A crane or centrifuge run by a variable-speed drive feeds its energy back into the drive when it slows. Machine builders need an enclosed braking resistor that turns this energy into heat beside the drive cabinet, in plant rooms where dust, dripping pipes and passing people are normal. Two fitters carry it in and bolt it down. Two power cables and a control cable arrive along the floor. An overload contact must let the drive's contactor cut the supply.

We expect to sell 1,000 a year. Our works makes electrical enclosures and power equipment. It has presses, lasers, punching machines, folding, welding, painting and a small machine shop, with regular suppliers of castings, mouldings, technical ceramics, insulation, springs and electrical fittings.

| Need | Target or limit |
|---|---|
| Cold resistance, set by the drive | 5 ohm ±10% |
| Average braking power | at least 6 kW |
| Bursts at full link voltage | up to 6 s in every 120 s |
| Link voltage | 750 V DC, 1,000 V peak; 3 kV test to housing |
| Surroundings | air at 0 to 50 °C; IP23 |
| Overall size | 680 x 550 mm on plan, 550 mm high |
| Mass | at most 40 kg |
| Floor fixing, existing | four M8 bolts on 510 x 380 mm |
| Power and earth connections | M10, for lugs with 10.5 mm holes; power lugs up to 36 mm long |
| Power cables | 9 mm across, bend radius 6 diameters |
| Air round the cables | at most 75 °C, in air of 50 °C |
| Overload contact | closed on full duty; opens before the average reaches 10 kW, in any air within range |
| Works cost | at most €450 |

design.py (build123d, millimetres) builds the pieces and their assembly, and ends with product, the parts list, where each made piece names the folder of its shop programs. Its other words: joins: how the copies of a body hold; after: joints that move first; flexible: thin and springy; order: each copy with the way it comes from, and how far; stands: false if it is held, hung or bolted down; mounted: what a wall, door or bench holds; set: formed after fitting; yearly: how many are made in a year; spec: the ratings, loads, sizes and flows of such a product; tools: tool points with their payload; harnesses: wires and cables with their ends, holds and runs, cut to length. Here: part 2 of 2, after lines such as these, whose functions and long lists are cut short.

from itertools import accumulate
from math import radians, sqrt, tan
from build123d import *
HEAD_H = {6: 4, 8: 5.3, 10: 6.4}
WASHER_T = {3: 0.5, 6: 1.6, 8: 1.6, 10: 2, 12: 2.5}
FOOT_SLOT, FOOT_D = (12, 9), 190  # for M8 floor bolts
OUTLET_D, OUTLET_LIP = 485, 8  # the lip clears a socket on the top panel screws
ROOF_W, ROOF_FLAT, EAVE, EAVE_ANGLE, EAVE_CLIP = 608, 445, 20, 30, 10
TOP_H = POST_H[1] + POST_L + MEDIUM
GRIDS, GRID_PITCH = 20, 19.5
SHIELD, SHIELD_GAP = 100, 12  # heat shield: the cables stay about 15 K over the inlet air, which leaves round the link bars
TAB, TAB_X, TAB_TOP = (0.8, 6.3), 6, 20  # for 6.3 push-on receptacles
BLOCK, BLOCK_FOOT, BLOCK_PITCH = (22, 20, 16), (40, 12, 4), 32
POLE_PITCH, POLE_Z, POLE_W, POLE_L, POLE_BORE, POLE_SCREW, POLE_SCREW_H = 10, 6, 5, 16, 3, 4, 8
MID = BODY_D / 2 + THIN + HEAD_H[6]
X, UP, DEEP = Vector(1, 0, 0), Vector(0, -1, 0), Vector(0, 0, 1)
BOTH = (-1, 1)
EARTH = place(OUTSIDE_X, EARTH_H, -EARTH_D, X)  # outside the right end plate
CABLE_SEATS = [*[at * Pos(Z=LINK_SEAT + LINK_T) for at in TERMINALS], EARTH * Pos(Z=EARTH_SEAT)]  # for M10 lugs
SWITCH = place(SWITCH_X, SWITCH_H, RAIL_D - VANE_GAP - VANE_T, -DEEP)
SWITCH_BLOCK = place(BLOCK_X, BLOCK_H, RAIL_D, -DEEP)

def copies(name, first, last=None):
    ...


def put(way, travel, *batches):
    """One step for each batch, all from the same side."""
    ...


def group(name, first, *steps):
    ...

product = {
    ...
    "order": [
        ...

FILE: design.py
        group("rail", "Terminal rail-1",
              *put(X, 10, copies("Clinch nut", 11, 12)), *put(-X, 10, copies("Clinch nut", 13, 14)),
              *put(DEEP, 10, copies("Clinch nut M3", 1, 2)), *put(-DEEP, 30, copies("Terminal bush", 1, 2)),
              *put(DEEP, 90, copies("Terminal cap", 1, 2), copies("Mica washer", 5, 6),
                   copies("Large washer", 1, 2), copies("Conical washer", 1, 2), copies("Terminal stud", 1, 2)),
              *put(-DEEP, SHIELD, copies("Mica washer", 7, 8), copies("Washer M10", 1, 2), copies("Nut M10", 1, 2),
                   copies("Washer M10", 3, 4), copies("Vane spacer", 1, 2), "@switch", copies("Washer M3", 1, 2),
                   copies("Lock washer M3", 1, 2), copies("Vane screw", 1, 2),
                   ["Terminal block-1", *copies("Terminal block pole", 1, 2)], copies("Block screw", 1, 2)),
              *put(DEEP, 20, copies("Lock washer M3", 5, 6), copies("Nut M3", 3, 4))),
        {"put": ["@rail"], "path": [DEEP * 40, -UP * 200]},
        *put(-X, 30, copies("Washer M6", 1, 2), copies("Frame screw", 11, 12)),
        *put(X, 30, copies("Washer M6", 3, 4), copies("Frame screw", 13, 14)),
        *put(-DEEP, 80, copies("Washer M10", 6, 7), copies("Conical washer", 3, 4), copies("Nut M10", 4, 5)),
        group("inlet", "Inlet screen-1", *put(X, 10, copies("Clinch nut", 1, 3)), *put(-X, 10, copies("Clinch nut", 4, 6))),
        group("glands", "Gland plate-1", *put(X, 10, copies("Clinch nut", 7, 8)), *put(-X, 10, copies("Clinch nut", 9, 10)),
              *put(-UP, 30, copies("Gland", 1, 3)), *put(UP, 20, copies("Gland locknut", 1, 3))),
        *put(-UP, 110, "@inlet", "@glands"),
        *put(-X, 30, copies("Frame screw", 1, 3) + copies("Frame screw", 7, 8)),
        *put(X, 30, copies("Frame screw", 4, 6) + copies("Frame screw", 9, 10)),
        # Screen, roofs and panels
        *put(UP, 30, "Outlet screen-1", copies("Roof post", 1, 4)),
        *[{"put": copies(name, n, n + 1), "path": [-UP * 20, end * X * 40]}
          for name in ("Lock washer M8", "Nut M8") for n, end in zip((1, 3), BOTH)],
        group("outer roof", "Roof-2", *put(UP, 20, "Sign-1", ["Rivet-1", "Rivet mandrel-1"])),
        *put(UP, 30, "Roof-1", copies("Roof post", 5, 8), "@outer roof", copies("Washer M8", 1, 4), copies("Bolt M8", 1, 4)),
        *[{"put": [f"Side panel-{n}"], "path": [-UP * (OUTLET_LIP + 2), side * DEEP * 40]} for n, side in enumerate(BOTH, 1)],
        *put(-DEEP, 20, copies("Panel screw", 1, 6)),
        *put(DEEP, 20, copies("Panel screw", 7, 12)),
    ],
    "harnesses": [{
        "name": f"Switch lead {n}", "after": "Nut M3-4",
        "ends": {"switch": {"on": "Thermal switch-1", "by": "spade 6.3", "out": -DEEP, "row": UP,
                            "at": (SWITCH * Pos(s * TAB_X, 0, TAB_TOP - 7)).position},
                 "block": {"on": "Terminal block-1", "by": "ferrule", "out": UP,
                           "at": (SWITCH_BLOCK * Pos(s * POLE_PITCH / 2, BLOCK[1] / 2, POLE_Z)).position}},
        "runs": [["switch", 105, "block"]],
        "wires": [[f"T{n}", "switch.1", "block.1", "0.75 mm2 white PTFE", 1]],
    } for n, s in enumerate(BOTH, 1)],
    "stands": False,
    "mounted": copies("End plate", 1, 2),
    "spec": {
        # Amps (rms) and watts are means over pulses of 150 A; ka is an earth fault, which the drive's fuses clear
        "ohms": 5, "volts": 750, "amps": 37, "hz": 0, "ka": 5, "bil_kv": 8, "watts": 6900, "watts_lost": 6900,
        "cooling": "AN", "ip": 23, "grams": 33300,
        "size": [ROOF_W, TOP_H + WASHER_T[8] + HEAD_H[8], 2 * MID],
        "hot": {name: 450 for name in copies("Grid", 1, GRIDS)},
        "mates": [*[[name, "stud M10", at.position, at.z_axis.direction]
                    for name, at in zip(["Terminal stud-1", "Terminal stud-2", "Earth stud-1"], [*CABLE_SEATS[:2], EARTH])],
                  ["Gland plate-1", "gland hole M20"], ["Gland-1", "gland M20"],
                  ["End plate-1", f"holes {2 * FOOT_D}"], ["End plate-2", f"holes {2 * FOOT_D}"]],
        "swap": {"pull": UP, "grip": "End plate-1", "release": "four M8 floor bolts", "live": False, "tools": True},
    },
}
